**Kick-off: four-wheeled ground robot for carrying supplies**

Our customer is an army whose supply teams carry loads forward on foot over exposed ground. They want a small, remotely driven four-wheeled robot to do it. Their own workshops, which have a welder, a drill and hand tools, will keep it running. We plan 120 a year.

**Load**
- 100 kg in two separate loads of up to 50 kg. Each is a box up to 250 mm wide, or a flat case 300 mm wide and 50 to 70 mm thick.
- One person must be able to unload each load over its own end of the robot on level ground, without lifting. It should leave the robot no more than 400 mm above the ground.

**Driving**
- At least 8 km/h with full load, and 2.5 hours of mixed driving on a charge.
- Climb, descend, stop and hold on a 15 degree grass slope, fully loaded.
- Turn on the spot, fully loaded.
- The driver sees ahead and astern through the radio link.

**Size**
- No more than 1,050 mm long and 950 mm wide, to pass the gaps on the routes.
- At least 140 mm clear under the body.
- No more than 60 kg empty, so that four people can lift it.

**Safety**
- It stops and holds by itself when the link or the power fails, within 2 m from full speed on level ground. There must also be a stop on the machine.
- A dead robot must still be able to be towed.

**Environment and upkeep**
- Outdoors all year, in rain, mud and frost; IP64.
- The units' chargers are given: 48 V lithium type, ending at 53.3 V, up to 8 A.
- A puncture, or a failed wheel drive, is repaired in the field with hand tools.

The designer's answer:

**1. What the brief asks of each wheel**

I size for the limits: 60 kg empty plus 100 kg load, 160 kg or 1,570 N. The tyres are 360 mm across.

- Climbing 15 degrees on grass, with rolling resistance taken as 0.08: (406 + 121) N × 0.18 m / 4 = 24 N m a wheel.
- Holding there: 406 × 0.18 / 4 = 18 N m.
- Turning on the spot at a friction of 0.75: 0.75 × 392 N × 283/429 × 0.18 m = 35 N m. Here 283 mm is half the wheelbase, and 429 mm the distance from the robot's middle to a wheel.
- Shock: the load's middle lies 29 mm behind the axles' middle, so a rear wheel carries 417 N. I take three times that, 1,250 N.

Turning, not climbing, sets the peak torque.

**2. Four fixed wheels, steered by speed**

Steered wheels would need linkages, joints and room to swing, and would not turn on the spot. Fixed wheels driven at different speeds do. The wheelbase is 566 mm and the track 646 mm. Stretching the wheelbase to 690 mm, which the length limit allows, would raise the turning torque to 39 N m.

There is no suspension. Soft 145/70-6 tyres do the cushioning, and there are no arms or dampers to repair. The price is a wheel that can lift on rough ground.

**3. A geared motor in each hub**

Two motors in the hull with chains would be the alternative. They put chains in the mud, and one failure stops a whole side. Four identical bought hub motors leave one spare part to stock.

The gearing decides whether they can do the work. The winding gives 0.5 N m/A at 0.29 ohm. Driven directly, 30 N m would take 60 A and lose 1,040 W. A planetary stage (sun 24 teeth, ring 102, ratio 4.25) gives about 2.04 N m/A at the wheel, so 30 N m takes 14.7 A and loses 63 W.

| | Needed | Available |
|---|---|---|
| Climb, 15 degrees | 24 N m | 30 N m rated |
| Turn on the spot | 35 N m | 50 N m for about a minute |
| Hold, 15 degrees | 18 N m | 42 N m brake |

At 150 rpm the robot makes 10 km/h. Each motor holds a spring-applied brake that current releases, so lost power sets it. For towing, a screw in each axle's outer end is turned in two turns with a 3 mm key.

**4. Holding an axle that must come off in the field**

The axle stands still, carries its cable in an 11 mm bore, and is held from one side only. A nut on its inner end would sit inside the hull. Instead, each axle slides into a 20 mm bore in an aluminium block, 44 mm deep, and a steel bar is screwed down on a flat in the axle. The two M6 screws are reached from above, between deck edge and tyre.

At about 9 kN a screw, 50 N m shifts the contact by 50,000 / 18,000 = 2.8 mm. The flat reaches 6 mm to either side, so the axle does not rock. At the axle's notch, 1,250 N × 80 mm gives about 160 MPa. Even tripled by the notch's sharp corners, that stays below the 650 MPa or more at which quenched and tempered 42CrMo4 yields.

The block passes 1,250 N × 123 mm = 154 N m to the hull wall. A 5 mm plate, welded to the wall and to a cross bulkhead, takes it there.

**5. A folded steel hull**

At 120 a year, moulds would serve few parts, and the customer can weld steel. The hull is 1.5 mm S235, laser cut, folded and welded, 400 mm wide with its floor at 160 mm. Sills make box beams along the sides. The deck closes it on a foam gasket, squeezed from 6 to 4 mm by spacers.

A tow eye of 5 mm plate is welded under each end of the floor. Towing the loaded robot up 15 degrees takes 406 + 121 = 527 N. Three times that, pulled 30 degrees upward, bends the eye with 1,580 N × sin 30° × 25 mm = 20 N m, or about 120 MPa.

**6. Loads that slide off**

A flat bed needs a push or rollers. I slope two bays down from a ridge, one to each end, at 23 degrees. A 50 kg case then pulls downhill with 192 N and slides if friction is below 0.42. The rails end about 335 mm above the ground. The cheeks of the camera guards carry the slope on, so a case passes over the camera.

The rails are 2 mm folded angles, 318 mm apart outside. They are mitred at the ridge, where square ends would meet only along an edge, too little to weld. Four lipped brackets slide in slots and are held by wing nuts. They close over cases from 39 to 76 mm thick, and leave 282 mm between their lips for taller boxes. The rails' flanges stand 256 mm apart, so a box 250 mm wide would drop between them. A 3 mm aluminium floor therefore lies across them in each bay, held by four studs. If a 50 kg box bore only along the floor's middle, 451 N × 256 mm / 4 = 29 N m would give 77 MPa over 250 mm of its length. A 2 mm floor would see 173 MPa, above the alloy's yield of about 160 MPa. A shock of three times the weight gives the 3 mm floor 115 MPa under a flat-bottomed box, but 231 MPa under one that bears only along the middle. Whether the customer has such boxes is still to be asked; they would need a 4 mm floor.

On a 15 degree slope a case pulls towards its low end with 490 N × sin 38° = 302 N, and with about 510 N when the tyres brake with all their grip. A 25 mm webbing strap, rated for at least 1,000 N, takes this. It is looped through a slot near the end of each rail and runs round the case's low end, also where the case hangs past the rails. A shorter case is let down against it before driving. The buckle lies outside the rail and is opened from the side, out of the case's way. Two straps come with each robot.

The ridge stands on two posts. A hat section under the deck carries their load to bearers on the sills, past the battery.

**7. Power, and stopping without software**

- Battery: 48 V, 20 Ah, 960 Wh. At an estimated mean draw of 300 W, 2.5 hours use 750 Wh.
- Four controllers draw 22 A each at peak, 88 A together, behind a 100 A fuse.
- Braking feeds the battery. When the pack is full, a chopper switches in a 2 ohm resistor at 54 V, just above the chargers' 53.3 V.
- The button on the hull, the radio's stop contact and the resistor's thermostat act through relays on the contactor and all four brakes.

**8. Cables**

Each motor's 9 mm cable ends in a 15 mm plug, slim enough for the block's 17 mm bore and the bulkhead's grommet. The hull's loom lies in open saddles on the bearers. Antenna and camera leads stay with the deck and unplug at the radio.

**Making**

- Hull, deck, rails, supports, brackets: laser cut, folded; welded where fixed; powder coated.
- Posts and cross member: sawn square tube.
- Axle blocks: milled 6061-T6, anodised. Clamps: sawn C45 bar, zinc plated.
- Post sockets: turned.
- Tow eyes: laser-cut 5 mm steel plate, welded on.
- Battery tray, electronics tray, heat spreaders, bay floors: laser-cut 5052 aluminium.
- Bought: motors with rims, tyres, battery, controllers, radio, cameras, switches, connectors, webbing straps.

**Assembly**

1. Weld hull and deck with rack in jigs; drill the hull's rim through a jig; coat.
2. Bolt on the axle blocks with sealant.
3. Build each tyre between its rim halves on the motor. Feed the plug through, push the axle home, clamp it.
4. Fit electronics and battery; lay the loom.
5. Fit antenna and cameras to the deck. Lay it on the rim 150 mm back, plug in three leads, close it with eight screws.
6. Fit the bay floors, then cross straps and brackets. Test every stop with the wheels lifted.

For a puncture, once all air is let out, six rim screws free the outer rim half and the tyre while the motor stays on. For a motor, lift the deck, part the plug and undo two screws.

**Check against the brief**

| Target | Verdict |
|---|---|
| 100 kg in two loads | To be tested: proof load |
| Box up to 250 mm wide | Met by calculation for a flat-bottomed box: the bay's floor carries it across the 256 mm between the rails' flanges |
| Case 300 mm wide, 50–70 mm thick | Met below the cross strap's screws: 308 mm between the brackets' screw heads, 39–76 mm thick. The strap's own screw heads leave only 300 mm, where a case pushed uphill can jam; countersunk screws, not in the model yet, would leave 305 mm |
| Unloading without lifting | To be tested; a case slides unaided if friction is below 0.42 |
| Leaves at 400 mm or less | Met: about 338 mm |
| 8 km/h | Met by calculation: 10 km/h |
| 2.5 h | To be tested; 960 Wh against 750 Wh |
| 15 degree slope | Climb and hold met by calculation, if the grass grips with 527 / 1,517 = 0.35. For stopping, the brakes give 4 × 42 N m / 0.18 m = 933 N against the slope's 406 N; the grip on wet grass and long descents are to be tested |
| Turn on the spot | Met by calculation, for short turns |
| View ahead and astern | Missed when a case hangs more than about 106 mm past the rails, as it then blocks the level view; otherwise met with two cameras. Places for them beside the rails, with guards and leads, have to be worked out, and their view past case and tyre tested |
| 1,050 × 950 mm | Met: 926 × 836 mm over the axle stubs |
| 140 mm under the body | 155 mm under the tow eyes, 160 mm elsewhere, on tyres without load; met if full load squashes them by no more than 15 mm, for which their pressure has to be set and the gap measured; motor covers beside the tyres hang to about 125 mm |
| 60 kg | The pieces add up to about 58 kg, 6 kg over their budget of 52 kg; to be weighed |
| Stop within 2 m | To be tested; 0.7 m plus reaction if the ground grips |
| Stop on the machine | Met: button on the rear wall |
| Towing when dead | To be tested: the screws free the wheels, and by calculation the tow eyes bear three times the 527 N that a loaded climb of 15 degrees takes. The screws must be turned back before driving: before each drive the crew must see that all four stand flush with the axle ends, since two turns in, a screw lies 2 mm deep. At each start the control board also pushes against the set brakes and refuses to drive if the robot moves, which is to be tested; a single freed wheel it cannot find under full load, as the tyre grips up to 0.75 × 392 N × 0.18 m = 53 N m and the motor gives 50 |
| IP64 | To be tested |
| Frost | Driving to be tested; the battery refuses charge below 0 °C, so the customer must still say whether it can be charged in a warm place, or else it needs a heater |
| Given chargers | Met: the 10 A charge circuit takes their 8 A, and 53.3 V is 4.1 V for each of the 13 cells in series |
| Field repair | Met with hand tools; a motor change means lifting the deck |

Weak spots:

- A case is stopped at its low end only if the strap there is closed, which the crew must see to before each drive. Strap and slots are to be tested with 50 kg, braking on the slope.
- The strap holds a tall box only at its foot, about 17 mm above the bay's floor, and the brackets' lips do not reach over it. When the tyres brake with all their grip on the slope, 510 N pull at the box's middle and 297 N press it on the floor. A box 250 mm long can then tip over the strap from a height of about 2 × (17 + 125 × 297 / 510) = 180 mm. It needs a second lashing, whose fixing has to be worked out and tested.
- The resistor sheds only 100 W continuously. With a full pack, or one below 0 °C, which refuses charge too, a 15 degree descent at 2 km/h yields up to 226 W before losses, so a long one can trip the thermostat and stop the robot. The control board then keeps to 0.8 km/h, which yields about 90 W but makes long descents slow.
- The 1.5 mm rim under the end supports, and the deck sheet under the posts, need the proof load most. The hull's 1.5 mm floor round the tow eyes needs a pull test.

**Blocked cameras, tall boxes**

The model that follows still has its cameras between the rails, and nothing that keeps a tall box from tipping. Both hold up its release; the parts for both may add no more than the 1.7 kg left below 60 kg.

design.py (build123d, millimetres) builds the pieces and their assembly, and ends with product, the parts list, where each made piece names the folder of its shop programs. Its other words: bodies: what moves as one, the first standing still; joins: how the copies of a body hold; joints: a tree, each at 0 in the pose drawn; holds_by: the pair that keeps a setting, or hand, or load; stops: copies that meet at the end of a range; couples: gears, screws, belts and cables; rolls: how it runs on the floor; cables: drawn only; order: each copy with the way it comes from, and how far; show: about six seconds of the product at work; along: threaded on before the wire is fixed; carries: the load of its use; yearly: how many are made in a year; spec: the ratings, loads, sizes and flows of such a product; drives: what moves each axis; tools: tool points with their payload; tolerances: datums, sizes and fits that matter, by piece. Part 1 of 4:

FILE: design.py
"""Spider: a four-wheel skid-steer ground robot with hub motors and a two-bay load rack. The nose points to -x."""
import math

from build123d import *


# ---- Running gear
WHEELBASE, TRACK, AXLE_Z = 566, 646, 180
AXLE_MID = -29  # the axles' middle lies ahead of the rack's
FRONT_X, REAR_X = AXLE_MID - WHEELBASE / 2, AXLE_MID + WHEELBASE / 2

# ---- Stock and clearance holes
THIN, SHEET, PLATE, SPREADER_T = 1.5, 2, 5, 3
FIT, SLIP = 0.2, 0.04  # play of welded sheet, and of a shaft that slides into its bore
CLEAR = {3: 3.4, 4: 4.5, 5: 5.5, 6: 6.6, 8: 9}
CLINCH_HOLE = {4: 5.4, 5: 6.4}
LEAD = 0.5  # lead-in chamfers
DRILL_POINT = 0.18  # of a 140 degree drill, in diameters

# ---- Deck
DECK_L, DECK_W, DECK_Z, DECK_LIP = 610, 448, 278, 21
DECK_SCREW_Y, DECK_HOLE = 211, 6.6  # wide for M5; the holes of the nuts under them are drilled in a jig after welding
DECK_SCREWS = [(x, s * DECK_SCREW_Y) for x in (-270, -154, 154, 280) for s in (-1, 1)]  # the front pair stands further in, so that the deck fits one way only
GASKET_T, GASKET_GAP, GASKET_W, GASKET_L, GASKET_B = 6, 4, 18, 586, 440  # foam squeezed by a third, 1 mm each from deck and hull
SPACER_D, DECK_SPACERS = 10, [*DECK_SCREWS, *[(x, y) for x in (-284, 284) for y in (-149, 149)]]  # at the screws and under the end supports; they set the gasket's squeeze
STIFFENER_L, STIFFENER_W, STIFFENER_H, STIFFENER_FLANGE = 386, 44, 18, 13
COAX_HOLE = 12
DECK_LIFT, DECK_SHIFT = 25, 150  # lifted and set back so far, the deck lies on the rim and lays the plugs of its leads bare

# ---- Hull
HULL_W, HULL_Z = 400, 160
HULL_H = DECK_Z - THIN - GASKET_GAP - HULL_Z
FLOOR_Z = HULL_Z + THIN
SIDE_FLANGE, END_FLANGE, CORNER_RELIEF = 20, 21, 1.5
AXLE_BAY = 82  # between end wall and bulkhead
HULL_REAR, HULL_FRONT = REAR_X + AXLE_BAY / 2 + THIN, FRONT_X - AXLE_BAY / 2 - THIN
NOSE_KNEE, NOSE_H, NOSE_LAP, FRONT_WALL_H = 86, 59, 16, 54
BULKHEAD_H, BULKHEAD_FLANGE, GROMMET_HOLE, GROMMET_Y, GROMMET_Z = 48, 14, 22, 120, 185
SILL_H, SILL_W, SILL_L = 38, 24, WHEELBASE - AXLE_BAY - 2 * THIN - 2 * FIT
BEARER_L, BEARER_W, BEARER_H = 140, 19, DECK_Z - THIN - STIFFENER_H - FLOOR_Z - SILL_H  # from the sill up to the deck's stiffener
TAB_L, TAB_GAP, TAB_MID, TAB_PROUD = 150, 48, -11, 1
TABS = [TAB_MID + s * (TAB_GAP + TAB_L) / 2 for s in (-1, 1)]
TOW_EYE, TOW_HOLE, TOW_HOLE_AT = (90, 40), 20, 25  # half its length lies under the floor; the hole stands so far out from the wall

# ---- Axle mounting: x along the vehicle, y up from the axle, z outward from the hull wall
BLOCK_BOLTS = [(x, y) for x in (-30, 30) for y in (-8, 22)]
BLOCK_W, BLOCK_LOW, BLOCK_HIGH, BLOCK_FLANGE = 76, -18, 30, 10
BLOCK_L, BOSS_W, BOSS_H, BLOCK_R, BLOCK_SEAT = 50, 44, 36, 4, 6
PILOT_D, PILOT_L, PILOT_HOLE = 24, 7, 24.5
NOSE_BORE, NOSE_LEAD = 17, 60  # the axle's O-ring seals in this bore, and enters it by a cone of that angle
JAW_W, JAW_T, JAW_AT, JAW_SCREW_X, JAW_GAP, JAW_THREAD = 20, 12, 32, 15.5, 0.5, 18
WELD_NUT, WELD_NUT_H = 14, 6.5  # DIN 928 M8
AXLE_PLATE_W, AXLE_PLATE_LOW, AXLE_PLATE_HIGH = AXLE_BAY - 2 * FIT, -16.5, 31

# ---- Geared hub motor with its brake, and the rim; bought whole, the axle's inner end to order: z outward from the middle of the tyre
INNER_BEARING, OUTER_BEARING, ROTOR_BEARING = (20, 42, 12), (15, 35, 11), (17, 26, 5)  # bore, outside and width of 6004, 6202 and 6803
JOURNAL_D, SEAL_D, SEAL_W, SEAL_STOP_D = INNER_BEARING[0], 32, 7, 28
INNER_BEARING_Z, OUTER_BEARING_Z, ROTOR_BEARING_Z, END_PLAY = -50, 29.5, (-6, 3), 0.3  # the wheel bearings' inner faces, and the rotor's
STUB_D, STUB_FLATS, STUB_ROOT, STUB_END, STUB_RUN_OUT = 14, 10, 60, 95, 5
WALL_AT = HULL_W / 2 - TRACK / 2
AXLE_SHOULDER, AXLE_END, AXLE_FLAT = WALL_AT + BLOCK_SEAT, WALL_AT - 6, 8
O_RING_Z, O_RING_CORD, GROOVE_D, GROOVE_W = WALL_AT - 1, 1.5, 14.6, 2  # O-ring 14 x 1.5, squeezed by a fifth
SHANK_D, COLLAR_D, SEAT_D, CABLE_BORE, CABLE_BORE_END = JOURNAL_D - SLIP, 26, 24, 11, -40
CABLE_SLOT_AT, CABLE_SLOT_L, CABLE_SLOT_FLOOR = -40, 14, -3
MOTOR_CABLE_D, CORE_D, CORE_AT, POTTING_L, SHEATH_END = 9, 3, 1.6, 20, AXLE_END + 13  # the sheath ends in the potting, and its cores go on
BRAKE_CORE_D, BRAKE_CORE_AT = 1.6, 3.6
WEB_FROM, WEB_TO, WEB_T, CARRIER_HUB_D, CIRCLIP_D, CIRCLIP_GROOVE = -24, -11, 5, 38, 22.9, 1.3  # DIN 471
KEY_W, KEY_H, KEY_L, KEY_SUNK, KEYWAY_TOP = 8, 7, 12, 4, 15.3  # DIN 6885
AXLE_SLOTS = [(SEAT_D / 2 - KEY_SUNK, (WEB_FROM + WEB_TO) / 2, KEY_L, KEY_W), (CABLE_SLOT_FLOOR, CABLE_SLOT_AT, CABLE_SLOT_L, CABLE_BORE + 0.5)]  # floor, middle, length, width
STATOR_D, STATOR_BORE, STACK, STACK_Z, TEETH, TOOTH_W, YOKE_R, TIP_T, SLOT_OPEN = 98, 58, 30, -15, 27, 5, 33, 2, 2
COIL_END, LINK_R, POLES, MAGNET_T, AIR_GAP = 5, 31.5, 30, 2.5, 0.5
CARRIER_BORE, CARRIER_COLLAR_D, CARRIER_LIP, CARRIER_HOLE, CARRIER_WINDOW = 52, 62, 1.5, 5, 80  # the window spans so many degrees
HALL_ANGLES = [90 + k * 3 * 360 / TEETH for k in (-1, 0, 1)]
HALL_OUT, HALL_SPAN, HALL_LEAD_R, HALL_PITCH, BOARD_T = STATOR_D / 2 - 0.6, 98, STATOR_D / 2 - 1.3, 1.27, 1.6
ROTOR_D, ROTOR_BORE, ROTOR_SKIRT, ROTOR_WEB_Z, ROTOR_WEB_T, ROTOR_HOLE = 110, STATOR_D + 2 * (AIR_GAP + MAGNET_T), 1.5, 6, 2, 22
MODULE, SUN_TEETH, PLANET_TEETH, PLANETS, GEAR_Z, GEAR_W, GEAR_PLAY = 1, 24, 39, 3, 10.5, 10, 0.1
RING_TEETH, PLANET_AT, RING_Z = SUN_TEETH + 2 * PLANET_TEETH, MODULE * (SUN_TEETH + PLANET_TEETH) / 2, GEAR_Z - 1
SUN_HUB_D, PLANET_PIN, RING_KEY, AXLE_HEX, AXLE_HEX_Z, SPIDER_T = 32, 10, (3, 8), 15, 21.5, 5  # the planet carrier sits on the axle's hexagon
BRAKE_D, BRAKE_Z, BRAKE_BODY_L, ARMATURE_T, BRAKE_DISC_T, BRAKE_PLATE_T, BRAKE_GAP = 98, -49, 13, 3, 3, 2.5, 0.1  # z: the magnet's pole face
BRAKE_DISC_Z = BRAKE_Z + ARMATURE_T + BRAKE_GAP
BRAKE_PLATE_Z = BRAKE_DISC_Z + BRAKE_DISC_T + BRAKE_GAP
LINING_BORE, DOG_W, BRAKE_TAB_W = 76, 10, 8
RELEASE_BAR, RELEASE_BAR_Z, RELEASE_PLAY = (48, 3, 6), -31, 1
RELEASE_THREAD, RELEASE_THREAD_L, RELEASE_ROD, RELEASE_BACK = 6, 10, 4, 2  # the screw stands so far back from the bar
RELEASE_BORE, RELEASE_RING_Z, RELEASE_CORD, RELEASE_GROOVE_D, RELEASE_GROOVE_W = RELEASE_ROD + FIT, 76, 1, 2.6, 1.4  # O-ring 2.5 x 1 on the screw's rod, squeezed by a fifth
SHELL_D, SHELL_OUT, SHELL_IN, SHELL_BAND = 127, 25, 52, 3  # its ends lie so far outward and inward of the tyre's middle
SHELL_BORE, SHELL_WALL, SHELL_RIB, LUG_R, LUG_W, LUG_T = ROTOR_D + 2, 3, 9, 73, 12, 6
COVER_D, COVER_T, COVER_PCD, SCREWS, SCREW_PHASE, COVER_THREAD = 126.6, 3, 118, 6, 20, 10
SPIGOT_L, SPIGOT_BORE = 2.7, 106
OUTER_CONE, OUTER_FLAT, OUTER_END = (50, 41), 43, 59  # radii at foot and top of the cone, and the heights of flat and boss
INNER_CONE, INNER_FLAT, INNER_END, INNER_BOSS_D = (55.3, 54), 68, 71, 50
DISC_PCD, DISC_BOSS_D, DISC_LOBE_D, DISC_FILLET, DISC_THREAD = 44, 37, 10, 4.5, 7  # six-bolt brake disc mount, M5
BEAD_D, RIM_W, RIM_D, RIM_LIP, RIM_BORE, RIM_WEB, RIM_PCD, RIM_PLAY = 152.4, 52, 169.6, 3.5, 146.8, 8, 137, 0.3  # 6 inch bead seat
VALVE_Z, VALVE_D, VALVE_FOOT, VALVE_SLOT, VALVE_NOTCH = 5, 6, 9, 10, (-26, 6)

# ---- Tyre: a round section about TYRE_R; the narrow rim draws it in from its nominal 145 mm
TYRE_R, CARCASS_R, SIDE_R, SIDE_FROM, CARCASS_T, TUBE_T, BEAD_T = 118, 57, 28, 100, 4, 1.2, 7
TREAD_R, TREAD_PITCHES, RIB_AT, RIB_R = 61, 15, 88, 2.5
SEAM_AT, SEAM_R, RIM_LINE_AT, RIM_LINE_R = 54, 0.6, 168, 0.8  # the mould's seam round the shoulder, and the centring line beside the rim
CROWN_KNOB = [(-3, -15), (8, -11), (10, 5), (3, 15), (-8, 11), (-10, -5)]
DIAMOND = [(-4, -6), (3, -2), (4, 4), (-3, 1)]
KNOBS = [  # degrees round the wheel, degrees round the section, outline, recess
    (13.5, 22, [(-14, -12), (-4, -14), (12, -2), (13, 8), (5, 14), (-11, 6)], None),
    (6, 46, [(-13, -12), (-3, -12), (11, -1), (13, 8), (6, 12), (-10, 5)], DIAMOND),
    (-6, 65, [(4, -20), (11, -18), (8, -6), (1, 5), (10, 13), (0, 18), (-11, 5), (-6, -9)], None),
    (10.5, 75, [(-9, -3), (0, -7), (9, 2), (4, 7), (-6, 5)], None)]

# ---- Rack: along a rail x runs downhill from the apex, y is square to it, z runs across
SLOPE, APEX_Z, RACK_W = 23, 470, 318
RAIL_L, RAIL_H, RAIL_FLANGE, RAIL_START, RAIL_R, RAIL_NOTCH = 350, 42, 31, FIT / 2, 6, 13.5
POST, POST_WALL, POST_R, POST_Y = 25, 1.5, 2, 137
POST_L = 186  # from the deck to the top of the cap
CAP_T, CAP_W, CAP_WING, CAP_HOLE = 4, 30, 20, 18.5
SOCKET_D, SOCKET_L, SOCKET_SPIGOT_D, SOCKET_SPIGOT_L, SOCKET_BORE, SOCKET_THREAD = 24, 44, 18, 6, 14, 14
GLAND_THREAD, GLAND_PITCH = 20, 1.5
BOLT_Y, BRACKET_AT, BRACKET_PITCH, BRACKET_L, BRACKET_LOW, BRACKET_TOP, BRACKET_LIP = 29, 188, 44, 117, 13, 81, 20
SLOT_W, SLOT_UP, SLOT_DOWN = 6, 2, 35
BRACKET_BOLTS = [k * BRACKET_PITCH for k in (-1, 0, 1)]
STRAP_H, STRAP_T, STRAP_BOLT, SPRING_WASHER_T = 22, 4, 95, 1.2
STRAP_R, STRAP_AT, STRAP_TAB = 2 * STRAP_T, 78, 27  # the inside radius that S355 needs, with the screw's head on the flat beyond it
STRAP_L = RACK_W - 2 * (SHEET + FIT)  # the powder coats of strap and rails take up the play
BAY_FLOOR_L, BAY_FLOOR_W, BAY_FLOOR_T, BAY_FLOOR_MID = RAIL_L - STRAP_AT, 300, 3, (RAIL_L + STRAP_AT) / 2  # from the cross strap to the rails' lower end
BAY_STUD_X, BAY_STUD_Y = 70, 141
BAY_STUDS = [(x, y) for x in (-BAY_STUD_X, BAY_STUD_X) for y in (-BAY_STUD_Y, BAY_STUD_Y)]
LASHING_SLOT, LASHING_AT = (28, 5), (RAIL_L - 25, 22)  # for the 25 mm webbing that runs round the load's low end
SUPPORT_W, SUPPORT_TOP, SUPPORT_FOOT, TIE_SLOT_Y, TIE_SLOT_DROP = 314, 45, 20, 54, 27
SUPPORT_H = (APEX_Z - DECK_Z) / math.cos(math.radians(SLOPE)) - RAIL_L * math.tan(math.radians(SLOPE))
CAMERA, CAMERA_OUT, CAMERA_DROP, CAMERA_SCREWS, CAMERA_THREAD = (58, 28, 20), 19, 32, (-9, 9), 8
GUARD_W, GUARD_H, GUARD_JUT, GUARD_SLOT = CAMERA[0] + 1 + 2 * SHEET, 50, 36, 6
LEAD_GLAND_Y, LEAD_GLAND_DROP, LEAD_GLAND_H = 54, 44, 22  # on the right-hand side at both ends
ANTENNA_L, ANTENNA_D, ANTENNA_SUNK = 181, 12, 6
ELBOW_X, ELBOW_THREAD, CONNECTOR_Y, CONNECTOR_H, CONNECTOR_D, CONNECTOR_X, CONNECTOR_L = 147, 12, 171, 17, 16, 166, 110
CLIPS, CLIP_W, CLIP_BASE = (198, 242), 15, 4
CAMERA_LEAD_D, SLEEVE_D, SLEEVE_L, NUT_END = 4, 7, 12, 4  # a sleeve builds the lead up to the 6 to 10 mm that the connector's nut seals on
ELBOW_SEAL_D, ELBOW_SEAL_L = 11, 5  # in the elbow gland, behind the sleeve's end
CABLE_BEND = 3.3  # the radius of a lead's bends, in diameters

# ---- Inside the hull
BATTERY, BATTERY_PAD, BATTERY_PAD_GAP, BATTERY_STRAP_X, BATTERY_STUD_Y = (160, 270, 74), 5, 3.5, 42, 154  # foam on all six sides, squeezed by 30%
BATTERY_STRAP_W, BATTERY_STRAP_T, BATTERY_FOOT, BATTERY_TRAY_H, BATTERY_PAD_W = 20, 3, 26, 42, 30
BUFFER_L, BUFFER_Y = 60, 90  # the short pads at the pack's ends and sides
BATTERY_Z = FLOOR_Z + THIN + BATTERY_PAD_GAP
SPREADER_X, SPREADER = (AXLE_MID - 120, AXLE_MID + 120), (68, 330)
CONTROLLER, CONTROLLER_Y, CONTROLLER_EAR, EAR_T, SMALL_EAR, PLUG_H = (56, 100, 26), 97, 58, 3, 26, 7
SPREADER_HOLES = [(0, s * CONTROLLER_Y + e * CONTROLLER_EAR) for s in (-1, 1) for e in (-1, 1)] + [(e * SMALL_EAR, 0) for e in (-1, 1)]
POWER_Y, PHASE_Y, CAN_Y, SENSOR_Y = 56, 76, (97, 108), 132
MOTOR_PLUG_D, MOTOR_PLUG_L, MOTOR_PLUG_AT = 15, 60, 56  # slim enough for the block's bore and the grommet; it begins so far from the axle
CHOPPER, CHOPPER_AT, CHOPPER_EAR, CHOPPER_PLUGS = (42, 36, 20), (162, 151), 28, {"resistor": -14, "thermostat": -2, "supply": 12}
RESISTOR, RESISTOR_Z, RESISTOR_EAR, RESISTOR_GAP, RESISTOR_STUD_L = (185, 60, 30), 212, 100, 8, 25  # outside the right wall, in the open air
RESISTOR_STUDS, RESISTOR_LEAD_D, RESISTOR_GLAND = [AXLE_MID + s * RESISTOR_EAR for s in (-1, 1)], 6, (CHOPPER_AT[0] + CHOPPER_PLUGS["resistor"], 216)  # the gland's x and z
CONTACTOR_AT, CONTACTOR_EAR, SPLITTER_X, SPLITTER_EAR = (240, -40), 31, 172, 64
TRAY_X, TRAY, TRAY_STUDS = -220, (66, 214), [(x, y) for x in (-24, 24) for y in (-99, 99)]
BOARD, BOARD_Y, BOARD_HOLES, STANDOFF_L = (60, 90), 43, [(x, y) for x in (-26, 26) for y in (-41, 41)], 8
BOARD_PLUGS = {"supply": (23, 30), "stop": (23, 17), "contactor": (23, 2), "brakes": (23, -19), "bus": (10, -39), "radio": (-8, -39)}
RADIO, RADIO_Y, RADIO_HOLES = (54, 60, 18), -50, [(x, y) for x in (-20, 20) for y in (-35, 35)]
RADIO_PLUGS = {"antenna": (15, -20), "front": (-4, -20), "rear": (-18, -8)}
DECK_PLUG_D, DECK_PLUG_L, DECK_PLUG_GRIP = 10, 26, 5
TRAY_POSTS = [(x, BOARD_Y + y) for x, y in BOARD_HOLES] + [(x, RADIO_Y + y) for x, y in RADIO_HOLES]
PANEL_Z = 224
PANEL = {"reset": (-135, 12.2), "stop": (-85, 22.3), "fuse": (-30, 12.2), "isolator": (25, 22.3), "charge": (80, 20.2), "vent": (135, 12.2)}  # y, hole
CONTACT_BACK, ISOLATOR_BACK, ISOLATOR_STUD_Y, FUSE_BACK, RESET_BACK = 48, 45, 11, 30, 24  # behind the panel's face
PORT, PORT_L, PORT_Y, CHARGE_FUSE_L = 12, 6, 66, 36  # the battery's charge port, and the fuse holder that is plugged on it
SADDLES, SADDLE_Z, SADDLE_W, SADDLE_D, SADDLE_MOUTH = (-58, 0, 58), 238, 33, 9.5, 6.5  # on the bearers' inner faces, open at the top
SADDLE_Y = HULL_W / 2 - THIN - BEARER_W
TRUNK_Y = SADDLE_Y - 2 - SADDLE_D / 2
LANES = {"brake": 226, "power": 231, "bus": 236, "low": 240.5, "high": 245.5, "top": 249.5}  # heights of the leads along the sides
LEAD_CLIP_H, REAR_LEAD_Y = 5, 152
LEAD_CLIPS = [*[(x, y, DECK_Z - THIN) for x in (-85, -160) for y in (-POST_Y, REAR_LEAD_Y)], (0, REAR_LEAD_Y, DECK_Z - THIN - STIFFENER_H)]  # hold the deck's own leads under it
BATTERY_STUDS = [(x, y) for x in (-BATTERY_STRAP_X, BATTERY_STRAP_X) for y in (-BATTERY_STUD_Y, BATTERY_STUD_Y)]
STUD_L = 16
STUDS = [  # x, y, thickness under the nut
    *[(cx + x, y, SPREADER_T + EAR_T) for cx in SPREADER_X for x, y in SPREADER_HOLES],
    *[(AXLE_MID + x, y, THIN + BATTERY_STRAP_T) for x, y in BATTERY_STUDS],
    *[(TRAY_X + x, y, SHEET) for x, y in TRAY_STUDS],
    *[(CONTACTOR_AT[0], CONTACTOR_AT[1] + e * CONTACTOR_EAR, EAR_T) for e in (-1, 1)],
    *[(SPLITTER_X, e * SPLITTER_EAR, EAR_T) for e in (-1, 1)],
    *[(CHOPPER_AT[0] + e * CHOPPER_EAR, CHOPPER_AT[1], EAR_T) for e in (-1, 1)]]

UP = (Align.CENTER, Align.CENTER, Align.MIN)
DOWN = (Align.CENTER, Align.CENTER, Align.MAX)


def polar(r, degrees, centre=(0, 0)):
    return centre[0] + r * math.cos(math.radians(degrees)), centre[1] + r * math.sin(math.radians(degrees))


def folded(corners, t, plane, r=None):
    """Section of bent sheet: one face runs through the corners, the metal lies to its left, inside radius r, or else t."""
    line, r = [Vector(p) for p in corners], r or t
    ways = [(b - a).normalized() for a, b in zip(line, line[1:])]
    left = [Vector(-w.Y, w.X) for w in ways]
    back = [p + (a + b) * t / (1 + a.dot(b)) for p, a, b in zip(line, left[:1] + left, left + left[-1:])]
    with BuildSketch(plane) as section:
        Polygon(*line, *back[::-1], align=None)
        for p, q, a, b in zip(line[1:], back[1:], ways, ways[1:]):
            outside, inside = (p, q) if a.cross(b).Z > 0 else (q, p)
            fillet(section.vertices().sort_by_distance(outside)[0], r + t)
            fillet(section.vertices().sort_by_distance(inside)[0], r)
    return section.sketch


def turned(points):
    """Half section about z through (r, z) or (r, z, radius of that corner)."""
    with BuildSketch(Plane.XZ) as section:
        Polygon(*[p[:2] for p in points], align=None)
        for p in points:
            if len(p) > 2:
                fillet(section.vertices().sort_by_distance(p[:2])[0], p[2])
    return section.sketch


def hole_depth(d, depth, core):
    """To the drill's point, under a thread of that depth."""
    return depth + 3 * (d - core) + DRILL_POINT * core


def drilled(d, depth, core):
    """A blind tapped hole from z = 0 down: the thread, the core hole under it, and the drill's point."""
    tip = hole_depth(d, depth, core)
    with BuildPart() as hole:
        revolve(turned([(0, 0), (d / 2, 0), (d / 2, -depth), (core / 2, -depth), (core / 2, DRILL_POINT * core - tip), (0, -tip)]), Axis.Z)
    return hole.part


# ======== Hull
def nose_line():
    """The nose's outer face in x and z, from the rim down."""
    return [(-HULL_REAR + END_FLANGE, HULL_H), (-HULL_REAR, HULL_H), (-HULL_REAR, NOSE_KNEE), (HULL_FRONT - THIN, NOSE_H), (HULL_FRONT - THIN, NOSE_H - NOSE_LAP)]


def make_hull_tub():
    half, bend, nose = HULL_W / 2, 2 * THIN, nose_line()
    relief = bend + CORNER_RELIEF
    with BuildPart() as tub:
        across = [(-half - SIDE_FLANGE, HULL_H - THIN), (-half, HULL_H - THIN), (-half, 0), (half, 0), (half, HULL_H - THIN), (half + SIDE_FLANGE, HULL_H - THIN)]
        extrude(folded(across, THIN, Plane.YZ.offset(nose[-1][0])), HULL_REAR - nose[-1][0])
        with BuildSketch(Plane.XZ):  # the sides follow the nose
            Polygon(*nose[1:4], (nose[3][0], HULL_H), align=None)
        extrude(amount=HULL_W, both=True, mode=Mode.SUBTRACT)
        with Locations((HULL_FRONT, 0, 0), (HULL_REAR, 0, 0)):
            Box(2 * relief, 2 * HULL_W, bend, align=UP, mode=Mode.SUBTRACT)
        along = [(HULL_FRONT, FRONT_WALL_H), (HULL_FRONT, 0), (HULL_REAR, 0), (HULL_REAR, HULL_H), (HULL_REAR - END_FLANGE, HULL_H)]
        extrude(folded(along, THIN, Plane.XZ), half - relief, both=True)
        with BuildPart() as ends:  # above their bends the end walls reach the sides; the corner welds close the reliefs
            extrude(folded(along, THIN, Plane.XZ), half - THIN - FIT, both=True)
            split(bisect_by=Plane.XY.offset(bend))
        with BuildSketch(Plane.XZ):
            with Locations((FRONT_X, AXLE_Z - HULL_Z), (REAR_X, AXLE_Z - HULL_Z)):
                Circle(PILOT_HOLE / 2)
                with Locations(*BLOCK_BOLTS):
                    Circle(CLEAR[8] / 2)
            with Locations(*[(x, THIN + SILL_H - THIN / 2) for x in TABS]):
                Rectangle(TAB_L + 2 * FIT, THIN + 2 * FIT)
        extrude(amount=half + 1, both=True, mode=Mode.SUBTRACT)
        with BuildSketch(Plane.XZ.offset(-half)):  # the braking resistor's studs and gland
            with Locations(*[(x, RESISTOR_Z - HULL_Z) for x in RESISTOR_STUDS]):
                Circle(5 / 2)
            with Locations((RESISTOR_GLAND[0], RESISTOR_GLAND[1] - HULL_Z)):
                Circle(ELBOW_THREAD / 2 + 0.1)
        extrude(amount=THIN, mode=Mode.SUBTRACT)
        with BuildSketch(Plane.YZ.offset(HULL_REAR)):
            for y, d in PANEL.values():
                with Locations((y, PANEL_Z - HULL_Z)):
                    Circle(d / 2)
        extrude(amount=-THIN, mode=Mode.SUBTRACT)
        with Locations(*[(x, y, HULL_H) for x, y in DECK_SCREWS]):
            Hole(CLINCH_HOLE[5] / 2, THIN)
        with Locations(*[(x, y, THIN) for x, y, _ in STUDS]):  # for flush clinch studs
            Hole(5 / 2, THIN)
    return tub.part


def make_nose_plate():
    with BuildPart() as nose:
        extrude(folded(nose_line(), THIN, Plane.XZ), HULL_W / 2 - THIN - FIT, both=True)
    return nose.part


def make_bulkhead():
    half = HULL_W / 2 - THIN - FIT
    with BuildPart() as bulkhead:
        extrude(folded([(BULKHEAD_FLANGE, BULKHEAD_H), (0, BULKHEAD_H), (0, 0), (BULKHEAD_FLANGE, 0)], THIN, Plane.XZ), half, both=True)
        with Locations((0, -half, 0), (0, half, 0)):  # the foot stops short of the sills
            Box(2 * BULKHEAD_FLANGE, 2 * (SILL_W + 2), 3 * THIN, align=UP, mode=Mode.SUBTRACT)
        with BuildSketch(Plane.YZ):
            with Locations(*[(s * GROMMET_Y, GROMMET_Z - FLOOR_Z) for s in (-1, 1)]):
                Circle(GROMMET_HOLE / 2)
        extrude(amount=THIN, mode=Mode.SUBTRACT)
    return bulkhead.part


def make_right_sill():
    """Closes a box beam along the hull's side; its two tabs show through the wall."""
    with BuildPart() as sill:
        extrude(folded([(0, SILL_H), (-SILL_W, SILL_H), (-SILL_W, 0)], THIN, Plane.YZ), SILL_L / 2, both=True)
        with Locations(*[(x - AXLE_MID, 0, SILL_H) for x in TABS]):
            Box(TAB_L, THIN + TAB_PROUD, THIN, align=(Align.CENTER, Align.MIN, Align.MAX))
    return sill.part


def make_left_sill():
    with BuildPart() as sill:
        add(make_right_sill())
        mirror(about=Plane.YZ, mode=Mode.REPLACE)
    return sill.part


def make_bearer():
    """Stands on the sill against the wall, and takes the posts' load from the end of the deck's stiffener; the loom runs along its inner face."""
    with BuildPart() as bearer:
        extrude(folded([(0, BEARER_H), (-BEARER_W, BEARER_H), (-BEARER_W, 0)], THIN, Plane.YZ), BEARER_L / 2, both=True)
    return bearer.part


def make_tow_eye():
    """Welded flat under the hull's floor, so that the pull runs along the sheet."""
    with BuildPart() as eye:
        with BuildSketch():
            RectangleRounded(*TOW_EYE, 8)
            with Locations((TOW_HOLE_AT, 0)):
                Circle(TOW_HOLE / 2, mode=Mode.SUBTRACT)
        extrude(amount=-PLATE)
    return eye.part


def make_axle_plate():
    with BuildPart() as plate:
        with BuildSketch():
            with Locations((0, (AXLE_PLATE_LOW + AXLE_PLATE_HIGH) / 2)):
                RectangleRounded(AXLE_PLATE_W, AXLE_PLATE_HIGH - AXLE_PLATE_LOW, 2)
            Circle(PILOT_HOLE / 2, mode=Mode.SUBTRACT)
            with Locations(*BLOCK_BOLTS):
                Circle(CLEAR[8] / 2, mode=Mode.SUBTRACT)
        extrude(amount=PLATE)
    return plate.part


def make_axle_block():
    r, nose, hole = JOURNAL_D / 2, NOSE_BORE / 2, drilled(6, JAW_THREAD, 5)
    cone = LEAD / math.tan(math.radians(NOSE_LEAD / 2))
    with BuildPart() as block:
        with BuildSketch():
            with Locations((0, (BLOCK_LOW + BLOCK_HIGH) / 2)):
                RectangleRounded(BLOCK_W, BLOCK_HIGH - BLOCK_LOW, BLOCK_R)
        extrude(amount=BLOCK_FLANGE)
        with BuildSketch():
            RectangleRounded(BOSS_W, BOSS_H, BLOCK_R)
        extrude(amount=BLOCK_L)
        Cylinder(PILOT_D / 2, PILOT_L, align=DOWN)
        chamfer(block.edges().sort_by(Axis.Z)[0], LEAD)
        revolve(turned([(0, -PILOT_L), (nose, -PILOT_L), (nose, BLOCK_SEAT - cone), (nose + LEAD, BLOCK_SEAT), (r, BLOCK_SEAT),
                        (r, BLOCK_L - LEAD), (r + LEAD, BLOCK_L), (0, BLOCK_L)]), Axis.Z, mode=Mode.SUBTRACT)
        with Locations(*[(x, y, BLOCK_FLANGE) for x, y in BLOCK_BOLTS]):
            Hole(CLEAR[8] / 2, BLOCK_FLANGE)
        with Locations(Plane.ZX.offset(AXLE_FLAT - JAW_GAP)):  # the jaw's slot lays the axle's flat bare
            with Locations((JAW_AT, 0)):
                Box(JAW_W + 2 * FIT, BOSS_W, BOSS_H, align=UP, mode=Mode.SUBTRACT)
            with Locations((JAW_AT, -JAW_SCREW_X), (JAW_AT, JAW_SCREW_X)):
                add(hole, mode=Mode.SUBTRACT)
    return block.part


def make_clamp_jaw():
    """Lies in the axle's notch and is screwed down on its flat: it holds the axle against turning and endwise."""
    with BuildPart() as jaw:
        Box(BOSS_W, JAW_W, JAW_T, align=UP)
        with Locations((-JAW_SCREW_X, 0, JAW_T), (JAW_SCREW_X, 0, JAW_T)):
            Hole(CLEAR[6] / 2)
    return jaw.part


# ======== Hub motor and wheel
def axle_slot(floor, at, length, width):
    with BuildSketch(Plane.ZX.offset(floor)) as slot:
        with Locations((at, 0)):
            SlotOverall(length, width)
    return slot.sketch


def make_axle():
    stub, journal, shank, nose, bore = STUB_D / 2, JOURNAL_D / 2, SHANK_D / 2, (NOSE_BORE - 0.06) / 2, CABLE_BORE / 2
    shoulder, seat, tip, neck, step = OUTER_BEARING_Z - END_PLAY, (SEAT_D - SLIP) / 2, OUTER_BEARING[0] / 2, ROTOR_BEARING[0] / 2, ROTOR_BEARING_Z[0]
    rod, tapped = RELEASE_BORE / 2, STUB_END - RELEASE_THREAD_L - 2 * RELEASE_BACK
    with BuildPart() as axle:
        revolve(turned([(0, RELEASE_BAR_Z), (rod, RELEASE_BAR_Z), (rod, tapped - 2 * LEAD), (rod + LEAD, tapped), (RELEASE_THREAD / 2, tapped), (RELEASE_THREAD / 2, STUB_END),
                        (stub - 1, STUB_END), (stub, STUB_END - 1), (stub, STUB_ROOT), (tip, STUB_ROOT - 1), (tip, shoulder), (neck, shoulder), (neck, step), (neck + 1.5, step), (neck + 1.5, step - 1),
                        (seat - LEAD, step - 1), (seat, step - 1 - LEAD), (seat, WEB_FROM), (COLLAR_D / 2, WEB_FROM), (COLLAR_D / 2, INNER_BEARING_Z), (journal, INNER_BEARING_Z),
                        (journal, -INNER_END - 1), (shank, -INNER_END - 1), (shank, AXLE_SHOULDER + LEAD), (shank - LEAD, AXLE_SHOULDER), (nose, AXLE_SHOULDER), (nose, AXLE_END + 1), (nose - 1, AXLE_END),
                        (bore + 0.6, AXLE_END), (bore, AXLE_END + 1), (bore, CABLE_BORE_END), (0, CABLE_BORE_END + DRILL_POINT * CABLE_BORE)]), Axis.Z)
        for d, z, width in ((CIRCLIP_D, WEB_TO, CIRCLIP_GROOVE), (GROOVE_D, O_RING_Z - GROOVE_W / 2, GROOVE_W)):
            revolve(turned([(d / 2, z), (SEAT_D, z), (SEAT_D, z + width), (d / 2, z + width)]), Axis.Z, mode=Mode.SUBTRACT)
        with BuildSketch(Plane.ZX):  # the flats run out in the cutter's round
            with Locations(*[(STUB_END, s * (STUB_FLATS / 2 + STUB_RUN_OUT)) for s in (-1, 1)]):
                SlotOverall(2 * (STUB_END - STUB_ROOT - 1), 2 * STUB_RUN_OUT)
        extrude(amount=STUB_D, both=True, mode=Mode.SUBTRACT)
        with BuildSketch(Plane.XY.offset(AXLE_HEX_Z)):  # takes the planet carrier's torque
            Circle(SEAT_D / 2)
            RegularPolygon(AXLE_HEX / 2 + SLIP, 6, major_radius=False, mode=Mode.SUBTRACT)
        extrude(amount=shoulder - AXLE_HEX_Z, mode=Mode.SUBTRACT)
        with Locations((0, AXLE_FLAT, WALL_AT + JAW_AT)):  # the jaw's notch
            Box(JOURNAL_D, JOURNAL_D, JAW_W + 1, align=(Align.CENTER, Align.MIN, Align.CENTER), mode=Mode.SUBTRACT)
        with Locations((0, 0, RELEASE_BAR_Z - RELEASE_PLAY)):  # the release bar's slot
            Box(RELEASE_BAR[0], RELEASE_BAR[1] + FIT, RELEASE_BAR[2] + 2 * RELEASE_PLAY, align=UP, mode=Mode.SUBTRACT)
        for slot in AXLE_SLOTS:  # keyway and cable slot
            extrude(axle_slot(*slot), COLLAR_D, mode=Mode.SUBTRACT)
    return axle.part


def make_o_ring(groove=GROOVE_D, bore=NOSE_BORE, cord=O_RING_CORD):
    with BuildPart() as ring:
        Torus((groove + bore) / 4, cord / 2)
    return ring.part


def make_potting():
    with BuildPart() as potting:
        with BuildSketch(Plane.XY.offset(AXLE_END + 1)):
            Circle(CABLE_BORE / 2 - 0.02)
            with GridLocations(2 * CORE_AT, 2 * CORE_AT, 2, 2):
                Circle(CORE_D / 2, mode=Mode.SUBTRACT)
            with Locations((0, BRAKE_CORE_AT)):
                Circle(BRAKE_CORE_D / 2, mode=Mode.SUBTRACT)
        extrude(amount=POTTING_L)
        with Locations((0, 0, SHEATH_END)):
            Cylinder(MOTOR_CABLE_D / 2, POTTING_L, align=DOWN, mode=Mode.SUBTRACT)
    return potting.part


def make_stator_carrier():
    """A barrel keyed on the axle: the stator is pressed on outside its collar, and the brake inside it."""
    seat, bore, hub, shaft, collar = STATOR_BORE / 2, CARRIER_BORE / 2, CARRIER_HUB_D / 2, SEAT_D / 2, CARRIER_COLLAR_D / 2
    back, plate, stack, end = BRAKE_Z - BRAKE_BODY_L, BRAKE_PLATE_Z + BRAKE_PLATE_T, STACK_Z - STACK / 2, STACK_Z + STACK / 2
    low, high = (WEB_FROM + WEB_TO - WEB_T) / 2, (WEB_FROM + WEB_TO + WEB_T) / 2
    with BuildPart() as carrier:
        revolve(turned([(bore, back - CARRIER_LIP), (seat + 1, back - CARRIER_LIP), (seat + 1, back), (seat, back), (seat, plate), (collar, plate), (collar, stack), (seat, stack), (seat, end), (bore, end),
                        (bore, high, 1), (hub, high, 1), (hub, WEB_TO), (shaft, WEB_TO), (shaft, WEB_FROM + LEAD), (shaft + LEAD, WEB_FROM), (hub, WEB_FROM), (hub, low, 1), (bore, low, 1)]), Axis.Z)
        with Locations((0, 0, WEB_TO)):
            with PolarLocations((hub + bore) / 2, 6):
                Hole(CARRIER_HOLE / 2, WEB_TO - WEB_FROM)
            Box(KEY_W, KEYWAY_TOP, WEB_TO - WEB_FROM, align=(Align.CENTER, Align.MIN, Align.MAX), mode=Mode.SUBTRACT)
        with BuildSketch(Plane.XY.offset(plate)):  # the window for the cores
            Polygon((0, 0), polar(STATOR_D, 90 - CARRIER_WINDOW / 2), polar(STATOR_D, 90 + CARRIER_WINDOW / 2), align=None)
        extrude(amount=stack - plate, mode=Mode.SUBTRACT)
        with Locations((0, 0, plate)):  # slots for the brake's tabs and for its lead
            Box(STATOR_D, BRAKE_TAB_W + FIT, STACK, align=DOWN, mode=Mode.SUBTRACT)
            Box(2 * BRAKE_CORE_D, STATOR_D, plate - back - 3, align=(Align.CENTER, Align.MIN, Align.MAX), mode=Mode.SUBTRACT)
    return carrier.part


def make_stator():
    tip = STATOR_D / 2
    with BuildPart() as stator:
        with BuildSketch():
            Circle(tip)
            Circle(tip - TIP_T, mode=Mode.SUBTRACT)
            with PolarLocations(tip, TEETH, 90 + 180 / TEETH):
                Rectangle(3 * TIP_T, SLOT_OPEN, mode=Mode.SUBTRACT)
            Circle(YOKE_R)
            with PolarLocations(YOKE_R - 1, TEETH, 90):
                Rectangle(tip - YOKE_R, TOOTH_W, align=(Align.MIN, Align.CENTER))
            Circle(STATOR_BORE / 2, mode=Mode.SUBTRACT)
        extrude(amount=STACK / 2, both=True)
        with Locations(*[Rot(0, 0, a) * Pos(tip, 0, -STACK / 2) for a in HALL_ANGLES]):
            Box(3.2, 4.2, 3, align=UP, mode=Mode.SUBTRACT)
    return stator.part


def make_winding():
    root, top = YOKE_R + 0.3, STATOR_D / 2 - TIP_T - 1.5
    with BuildPart() as coil:
        for r in (root, top):
            with BuildSketch(Plane.YZ.offset(r)):
                RectangleRounded(2 * r * math.tan(math.pi / TEETH) - 0.5, STACK + 2 * COIL_END, 2.5)
        loft(ruled=True)
        Box(STATOR_D, TOOTH_W, STACK, mode=Mode.SUBTRACT)
    with BuildPart() as winding:
        with PolarLocations(0, TEETH, 90):
            add(coil.part)
        low = -STACK / 2 - COIL_END  # the ring of phase links
        revolve(turned([(LINK_R, low + 0.5), (YOKE_R + 1, low + 0.5), (YOKE_R + 1, low + 4.5), (LINK_R, low + 4.5)]), Axis.Z)
    return winding.part


def make_hall_sensor():
    with BuildPart() as sensor:
        with Locations((STATOR_D / 2 - 0.85, 0, -STACK / 2)):
            Box(1.5, 4, 3, align=UP)
        with Locations(*[(HALL_LEAD_R, k * HALL_PITCH, -STACK / 2) for k in (-1, 0, 1)]):
            Cylinder(0.25, COIL_END + BOARD_T + 0.4, align=DOWN)
    return sensor.part


def make_thermistor():
    """Bonded on a coil's end; its leads go to the edge of the Hall board."""
    with BuildPart() as bead:
        with BuildSketch(Plane.XY.offset(-STACK / 2 - COIL_END)):
            with Locations(Rot(0, 0, 90 + HALL_SPAN / 2) * Pos(YOKE_R + 6, 0)):
                Rectangle(3, 5, align=(Align.CENTER, Align.MIN))
        extrude(amount=-2)
    return bead.part


def make_hall_board():
    with BuildPart() as board:
        with BuildSketch():
            Circle(HALL_OUT)
            Circle(LINK_R, mode=Mode.SUBTRACT)
            Polygon((0, 0), polar(STATOR_D, 90 - HALL_SPAN / 2), polar(STATOR_D, 90 + HALL_SPAN / 2), align=None, mode=Mode.INTERSECT)
            with Locations(*[Rot(0, 0, a) * Pos(HALL_LEAD_R, k * HALL_PITCH) for a in HALL_ANGLES for k in (-1, 0, 1)]):
                Circle(0.375, mode=Mode.SUBTRACT)
        extrude(amount=BOARD_T)
    return board.part


def make_magnet_ring():
    with BuildPart() as magnets:
        with BuildSketch():
            Circle(ROTOR_BORE / 2 - 0.03)
            Circle(ROTOR_BORE / 2 - MAGNET_T, mode=Mode.SUBTRACT)
            with PolarLocations(ROTOR_BORE / 2 - MAGNET_T, POLES):
                Rectangle(2 * MAGNET_T - 1, 1, mode=Mode.SUBTRACT)
        extrude(amount=STACK / 2, both=True)
    return magnets.part


def make_motor_rotor():
    """The magnets' back iron: a steel bell riveted on the sun gear's hub, whose slotted skirt drives the brake disc."""
    out, bore, skirt, hub = ROTOR_D / 2, ROTOR_BORE / 2, ROTOR_D / 2 - ROTOR_SKIRT, SUN_HUB_D / 2
    low, high, rim, top = STACK_Z - STACK / 2, STACK_Z + STACK / 2, BRAKE_DISC_Z - 1, ROTOR_WEB_Z + ROTOR_WEB_T
    with BuildPart() as bell:
        revolve(turned([(hub, ROTOR_WEB_Z), (skirt, ROTOR_WEB_Z), (skirt, high), (bore, high), (bore, low), (skirt, low), (skirt, rim), (out, rim), (out, top), (hub, top)]), Axis.Z)
        with PolarLocations((hub + skirt) / 2, SCREWS):
            Hole(ROTOR_HOLE / 2)
        with Locations((0, 0, rim)):
            with PolarLocations(out, SCREWS):
                Box(4 * ROTOR_SKIRT, DOG_W + FIT, BRAKE_DISC_T + 2, align=UP, mode=Mode.SUBTRACT)
    return bell.part


def make_sun_gear():
    """Its hub runs on the axle in two bearings. All gears are drawn to their pitch circles"""
    (neck, seat, width), (low, high), hub, pitch = ROTOR_BEARING, ROTOR_BEARING_Z, SUN_HUB_D / 2, MODULE * SUN_TEETH / 2 - GEAR_PLAY
    stop, free, foot, top = seat / 2 - 1.5, neck / 2 + 0.25, GEAR_Z - 1, GEAR_Z + GEAR_W
    with BuildPart() as sun:
        revolve(turned([(seat / 2, low), (hub, low), (hub, ROTOR_WEB_Z - 2), (hub + 5, ROTOR_WEB_Z - 2), (hub + 5, ROTOR_WEB_Z), (hub, ROTOR_WEB_Z), (hub, foot), (pitch, foot), (pitch, top), (free, top),
                        (free, high + width + 0.3), (stop, high + width + 0.3), (stop, high + width), (seat / 2, high + width), (seat / 2, high), (stop, high), (stop, low + width), (seat / 2, low + width)]), Axis.Z)
    return sun.part


def make_planet():
    pitch, bore = MODULE * PLANET_TEETH / 2, PLANET_PIN / 2 + SLIP
    with BuildPart() as planet:
        revolve(turned([(bore, 0), (pitch, 0), (pitch, GEAR_W), (pitch - 4, GEAR_W), (pitch - 4, 3), (bore + 3, 3), (bore + 3, GEAR_W), (bore, GEAR_W)]), Axis.Z)
    return planet.part


def make_planet_carrier():
    """Stands still on the axle's hexagon, with no freewheel, so that the wheel is driven and braked both ways."""
    pin, hub = PLANET_PIN / 2, AXLE_HEX / 2 + 3
    with BuildPart() as spider:
        with BuildSketch(Plane.XY.offset(AXLE_HEX_Z)):
            Circle(SUN_HUB_D / 2)
            with PolarLocations(PLANET_AT / 2, PLANETS):
                SlotCenterToCenter(PLANET_AT, 2 * PLANET_PIN)
        extrude(amount=SPIDER_T)
        with Locations((0, 0, AXLE_HEX_Z)):
            Cylinder(hub, OUTER_BEARING_Z - END_PLAY - AXLE_HEX_Z, align=UP)
        with Locations((0, 0, GEAR_Z)):
            with PolarLocations(PLANET_AT, PLANETS):
                Cylinder(pin, AXLE_HEX_Z - GEAR_Z, align=UP)
                Cylinder(pin + 1.5, 1, align=DOWN)
        with Locations((0, 0, GEAR_Z + GEAR_W + FIT)):
            with PolarLocations(PLANET_AT, PLANETS):
                Cylinder(pin + 2, 1, align=UP)
        with BuildSketch():
            RegularPolygon(AXLE_HEX / 2 + SLIP, 6, major_radius=False)
        extrude(amount=OUTER_BEARING_Z, mode=Mode.SUBTRACT)
    return spider.part


def ring_outline():
    """The ring gear's outside, with the keys that drive the shell."""
    with BuildSketch() as outline:
        Circle(SHELL_BORE / 2)
        with PolarLocations(SHELL_BORE / 2, SCREWS, SCREW_PHASE + 180 / SCREWS):
            Rectangle(*RING_KEY)
    return outline.sketch


def make_ring_gear():
    outline = Pos(0, 0, RING_Z) * ring_outline()
    with BuildPart() as ring:
        extrude(outline, SHELL_OUT - SPIGOT_L - FIT - RING_Z)
        Hole(MODULE * RING_TEETH / 2 + GEAR_PLAY)
    return ring.part


def make_brake_magnet():
    """A steel pot with the coil and six springs in it; they stay undrawn"""
    with BuildPart() as pot:
        Cylinder(BRAKE_D / 2 - 1, BRAKE_BODY_L, align=DOWN)
        Hole(STATOR_BORE / 2)
    return pot.part


def brake_ring(reach):
    """A steel ring round the carrier's barrel, with two tabs that lie in its slots and end at that radius."""
    with BuildSketch() as ring:
        Circle(BRAKE_D / 2)
        Circle(STATOR_BORE / 2 + 0.1, mode=Mode.SUBTRACT)
        with PolarLocations(reach, 2):
            Rectangle(LINING_BORE / 2 - reach, BRAKE_TAB_W, align=(Align.MIN, Align.CENTER))
    return ring.sketch


def make_brake_armature():
    """Without current the springs press it on the disc; its two lugs reach to the release bar."""
    reach = RELEASE_BAR[0] / 2 - 5
    outline = brake_ring(reach)
    with BuildPart() as armature:
        extrude(outline, ARMATURE_T)
        with PolarLocations(reach, 2):
            Box(5, BRAKE_TAB_W, RELEASE_BAR_Z - BRAKE_Z, align=(Align.MIN, Align.CENTER, Align.MIN))
    return armature.part


def make_brake_disc():
    with BuildPart() as disc:
        with BuildSketch():
            Circle(ROTOR_D / 2 - ROTOR_SKIRT - 0.3)
            with PolarLocations(ROTOR_D / 2 - ROTOR_SKIRT, SCREWS):
                Rectangle(2 * ROTOR_SKIRT - 0.5, DOG_W)
            Circle(LINING_BORE / 2, mode=Mode.SUBTRACT)
        extrude(amount=BRAKE_DISC_T)
    return disc.part


def make_brake_plate():
    outline = brake_ring(CARRIER_BORE / 2)
    with BuildPart() as plate:
        extrude(outline, BRAKE_PLATE_T)
    return plate.part


def make_release_bar():
    with BuildPart() as bar:
        Box(*RELEASE_BAR, align=UP)
    return bar.part


def make_release_screw():
    """Flush in the stub's end. Turned in with a 3 mm key, it pushes the bar, which lifts the armature, so that a dead robot can be towed.
    The O-ring on its rod seals the axle's bore, and its friction keeps the screw where it is set."""
    head, rod, tip = RELEASE_THREAD / 2, RELEASE_ROD / 2, RELEASE_BAR_Z + RELEASE_BAR[2] + RELEASE_BACK
    with BuildPart() as screw:
        revolve(turned([(0, tip), (rod, tip), (rod, STUB_END - RELEASE_THREAD_L), (head, STUB_END - RELEASE_THREAD_L), (head, STUB_END - LEAD), (head - LEAD, STUB_END), (0, STUB_END)]), Axis.Z)
        with BuildSketch(Plane.XY.offset(STUB_END)):
            RegularPolygon(3 / 2, 6, major_radius=False)
        extrude(amount=-3.5, mode=Mode.SUBTRACT)
        with BuildSketch(Plane.XY.offset(RELEASE_RING_Z)):
            Circle(head)
            Circle(RELEASE_GROOVE_D / 2, mode=Mode.SUBTRACT)
        extrude(amount=RELEASE_GROOVE_W / 2, both=True, mode=Mode.SUBTRACT)
    return screw.part


def make_hub_shell():
    """A die-cast tube with a band at each end, six ribs for the covers' screws, six lugs for the rim, and keyways for the ring gear."""
    out, bore, wall = SHELL_D / 2, SHELL_BORE / 2, SHELL_BORE / 2 + SHELL_WALL
    ring = Pos(0, 0, RING_Z) * ring_outline()
    hole = drilled(4, COVER_THREAD, 3.3)
    with BuildPart() as shell:
        revolve(turned([(bore, -SHELL_IN), (out - LEAD, -SHELL_IN), (out, LEAD - SHELL_IN), (out, SHELL_BAND - SHELL_IN), (wall, SHELL_BAND - SHELL_IN),
                        (wall, SHELL_OUT - SHELL_BAND), (out, SHELL_OUT - SHELL_BAND), (out, SHELL_OUT - LEAD), (out - LEAD, SHELL_OUT), (bore, SHELL_OUT)]), Axis.Z)
        for r, width, low, high in ((out, SHELL_RIB, SHELL_BAND - SHELL_IN, SHELL_OUT - SHELL_BAND), (LUG_R, LUG_W, -LUG_T / 2, LUG_T / 2)):
            with BuildSketch(Plane.XY.offset(low)):
                with PolarLocations(bore + 1, SCREWS, SCREW_PHASE):
                    Rectangle(r, width, align=(Align.MIN, Align.CENTER))
                Circle(r, mode=Mode.INTERSECT)
            extrude(amount=high - low)
        with PolarLocations(COVER_PCD / 2, SCREWS, SCREW_PHASE):
            with Locations(Pos(0, 0, SHELL_OUT), Rot(180, 0, 0) * Pos(0, 0, SHELL_IN)):
                add(hole, mode=Mode.SUBTRACT)
        with PolarLocations(RIM_PCD / 2, SCREWS, SCREW_PHASE):
            Hole(CLEAR[5] / 2)
        extrude(ring, SHELL_OUT, mode=Mode.SUBTRACT)
    return shell.part

def cover_section(face, cone, flat, end, boss_d, bearing, bearing_z, room):
    """A die-cast motor cover from its outer end, over the outside, to the inside and back through the bore."""
    boss, spigot, hub, seat, seal = boss_d / 2, SHELL_BORE / 2 - 0.03, bearing[1] / 2 + 3.5, bearing[1] / 2, SEAL_D / 2
    top, tip, roof, stop = face + COVER_T, face - SPIGOT_L, flat - COVER_T, bearing_z + bearing[2]
    outside = [(boss - LEAD, end), (boss, end - LEAD), (boss, flat), (cone[1], flat), (cone[0], top), (COVER_D / 2 - LEAD, top), (COVER_D / 2, top - LEAD)]
    register = [(COVER_D / 2, face), (spigot, face), (spigot, tip + LEAD), (spigot - LEAD, tip), (SPIGOT_BORE / 2, tip)]
    inside = [*room, (hub, roof), (hub, bearing_z), (seat + LEAD, bearing_z), (seat, bearing_z + LEAD), (seat, stop),
              (seat - 2.5, stop), (seat - 2.5, stop + LEAD), (SEAL_STOP_D / 2, stop + LEAD)]  # the shoulder meets the outer ring only
    seal_seat = [(SEAL_STOP_D / 2, end - SEAL_W), (seal, end - SEAL_W), (seal, end - LEAD), (seal + LEAD, end)]
    return turned([*outside, *register, *inside, *seal_seat])


def disc_boss():
    with BuildSketch() as boss:
        Circle(DISC_BOSS_D / 2)
        with PolarLocations(DISC_PCD / 2, SCREWS, SCREW_PHASE + 180 / SCREWS):
            Circle(DISC_LOBE_D / 2)
        fillet([v for v in boss.vertices() if abs(math.hypot(v.X, v.Y) - DISC_BOSS_D / 2) < 0.01 and abs(v.Y) > 0.01], DISC_FILLET)
    return boss.sketch


def make_outer_cover():
    hole, boss = drilled(5, DISC_THREAD, 4.2), disc_boss()
    room = [(SPIGOT_BORE / 2, SHELL_OUT), (OUTER_CONE[0] - 2, SHELL_OUT), (OUTER_CONE[1] - 2, OUTER_FLAT - COVER_T)]
    with BuildPart() as cover:
        revolve(cover_section(SHELL_OUT, OUTER_CONE, OUTER_FLAT, OUTER_END, DISC_PCD + DISC_LOBE_D + 2, OUTER_BEARING, OUTER_BEARING_Z, room), Axis.Z)
        with BuildSketch(Plane.XY.offset(OUTER_FLAT)):
            Circle(OUTER_CONE[0])
            add(boss, mode=Mode.SUBTRACT)
        extrude(amount=OUTER_END, mode=Mode.SUBTRACT)
        with Locations((0, 0, OUTER_END)):
            with PolarLocations(DISC_PCD / 2, SCREWS, SCREW_PHASE + 180 / SCREWS):
                add(hole, mode=Mode.SUBTRACT)
        with PolarLocations(COVER_PCD / 2, SCREWS, SCREW_PHASE):
            Hole(CLEAR[4] / 2)
    return cover.part


def make_inner_cover():
    room = [(SPIGOT_BORE / 2, SHELL_IN), (INNER_CONE[1] - COVER_T, INNER_FLAT - COVER_T)]
    with BuildPart() as cover:
        revolve(cover_section(SHELL_IN, INNER_CONE, INNER_FLAT, INNER_END, INNER_BOSS_D, INNER_BEARING, -INNER_BEARING_Z, room), Axis.Z)
        with PolarLocations(COVER_PCD / 2, SCREWS, -SCREW_PHASE):
            Hole(CLEAR[4] / 2)
    return cover.part


def rim_section():
    """Half of the split rim: the barrels meet round the shell's lugs, and the webs clamp these."""
    pilot, seat, bore, lip, web, end = (SHELL_D + RIM_PLAY) / 2, BEAD_D / 2, RIM_BORE / 2, RIM_D / 2, LUG_T / 2, RIM_W / 2 + RIM_LIP
    return turned([(bore, FIT / 2), (seat - LEAD, FIT / 2), (seat, FIT / 2 + LEAD), (seat, RIM_W / 2, 1), (lip, RIM_W / 2, 1), (lip, end, 2), (bore + 5, end), (bore + 5, end - 1, 0.5),
                   (bore, end - 1, 3), (bore, web + RIM_WEB), (pilot, web + RIM_WEB), (pilot, web + LEAD), (pilot + LEAD, web), (bore, web)])


def valve_notch():
    """Lets the rim pass over the bent valve."""
    with BuildSketch() as notch:
        Circle(RIM_BORE / 2 - 0.2)
        Circle(SHELL_D / 2 - 2, mode=Mode.SUBTRACT)
        Polygon((0, 0), polar(RIM_D, VALVE_NOTCH[0]), polar(RIM_D, VALVE_NOTCH[1]), align=None, mode=Mode.INTERSECT)
        fillet(notch.vertices(), 3.5)
    return notch.sketch


def make_outer_rim():
    with BuildPart() as rim:
        revolve(rim_section(), Axis.Z)
        with PolarLocations(RIM_PCD / 2, SCREWS, SCREW_PHASE):
            Hole(CLEAR[5] / 2)
        extrude(valve_notch(), RIM_W, mode=Mode.SUBTRACT)
        with Locations((BEAD_D / 2, 0, 0)):
            Box(VALVE_SLOT, VALVE_SLOT, LUG_T / 2 + RIM_WEB + 1, align=UP, mode=Mode.SUBTRACT)
    return rim.part


def make_inner_rim():
    with BuildPart() as rim:
        revolve(rim_section(), Axis.Z)
        with PolarLocations(RIM_PCD / 2, SCREWS, -SCREW_PHASE):
            Hole(5 / 2)
    return rim.part


def carcass(less, heel):
    """The tyre's section, less inside its outer face, down to the heel points on the rim."""
    side = polar(CARCASS_R - SIDE_R, SIDE_FROM, (TYRE_R, 0))
    shoulder, foot = polar(CARCASS_R - less, SIDE_FROM, (TYRE_R, 0)), polar(SIDE_R - less, 175, side)
    down = lambda p: (p[0], -p[1])
    with BuildSketch(Plane.XZ) as section:
        with BuildLine():
            ThreePointArc(down(shoulder), (TYRE_R + CARCASS_R - less, 0), shoulder)
            RadiusArc(shoulder, foot, less - SIDE_R)
            Polyline(foot, *heel, *map(down, heel[::-1]), down(foot))
            RadiusArc(down(foot), down(shoulder), less - SIDE_R)
        make_face()
    return section.sketch


def tyre_room(less):
    return carcass(CARCASS_T + less, [(RIM_D / 2 + 1 + less, RIM_W / 2 - BEAD_T - less), (BEAD_D / 2 + less, RIM_W / 2 - BEAD_T - less)])


def knob(across, outline, recess=None):
    """One tread block, standing square to the carcass and topped by the tread's round."""
    r, z = polar(CARCASS_R, across, (TYRE_R, 0))
    plane = Plane((r, 0, z), x_dir=(0, -1, 0), z_dir=(r - TYRE_R, 0, z))
    with BuildPart() as block:
        with BuildSketch(plane):
            Polygon(*[(x, -y) for x, y in outline], align=None)
        extrude(amount=8, both=True)
        with BuildSketch(Plane.XZ):
            with Locations(Pos(AXLE_Z - TREAD_R, 0) * Rot(0, 0, 180)):
                Circle(TREAD_R)
            with Locations(Pos(TYRE_R, 0) * Rot(0, 0, 180)):
                Circle(CARCASS_R - CARCASS_T / 2, mode=Mode.SUBTRACT)
        extrude(amount=20, both=True, mode=Mode.INTERSECT)
        if recess:
            with BuildSketch(plane.offset(1)):
                Polygon(*[(x, -y) for x, y in recess], align=None)
            extrude(amount=8, mode=Mode.SUBTRACT)
    return block.part
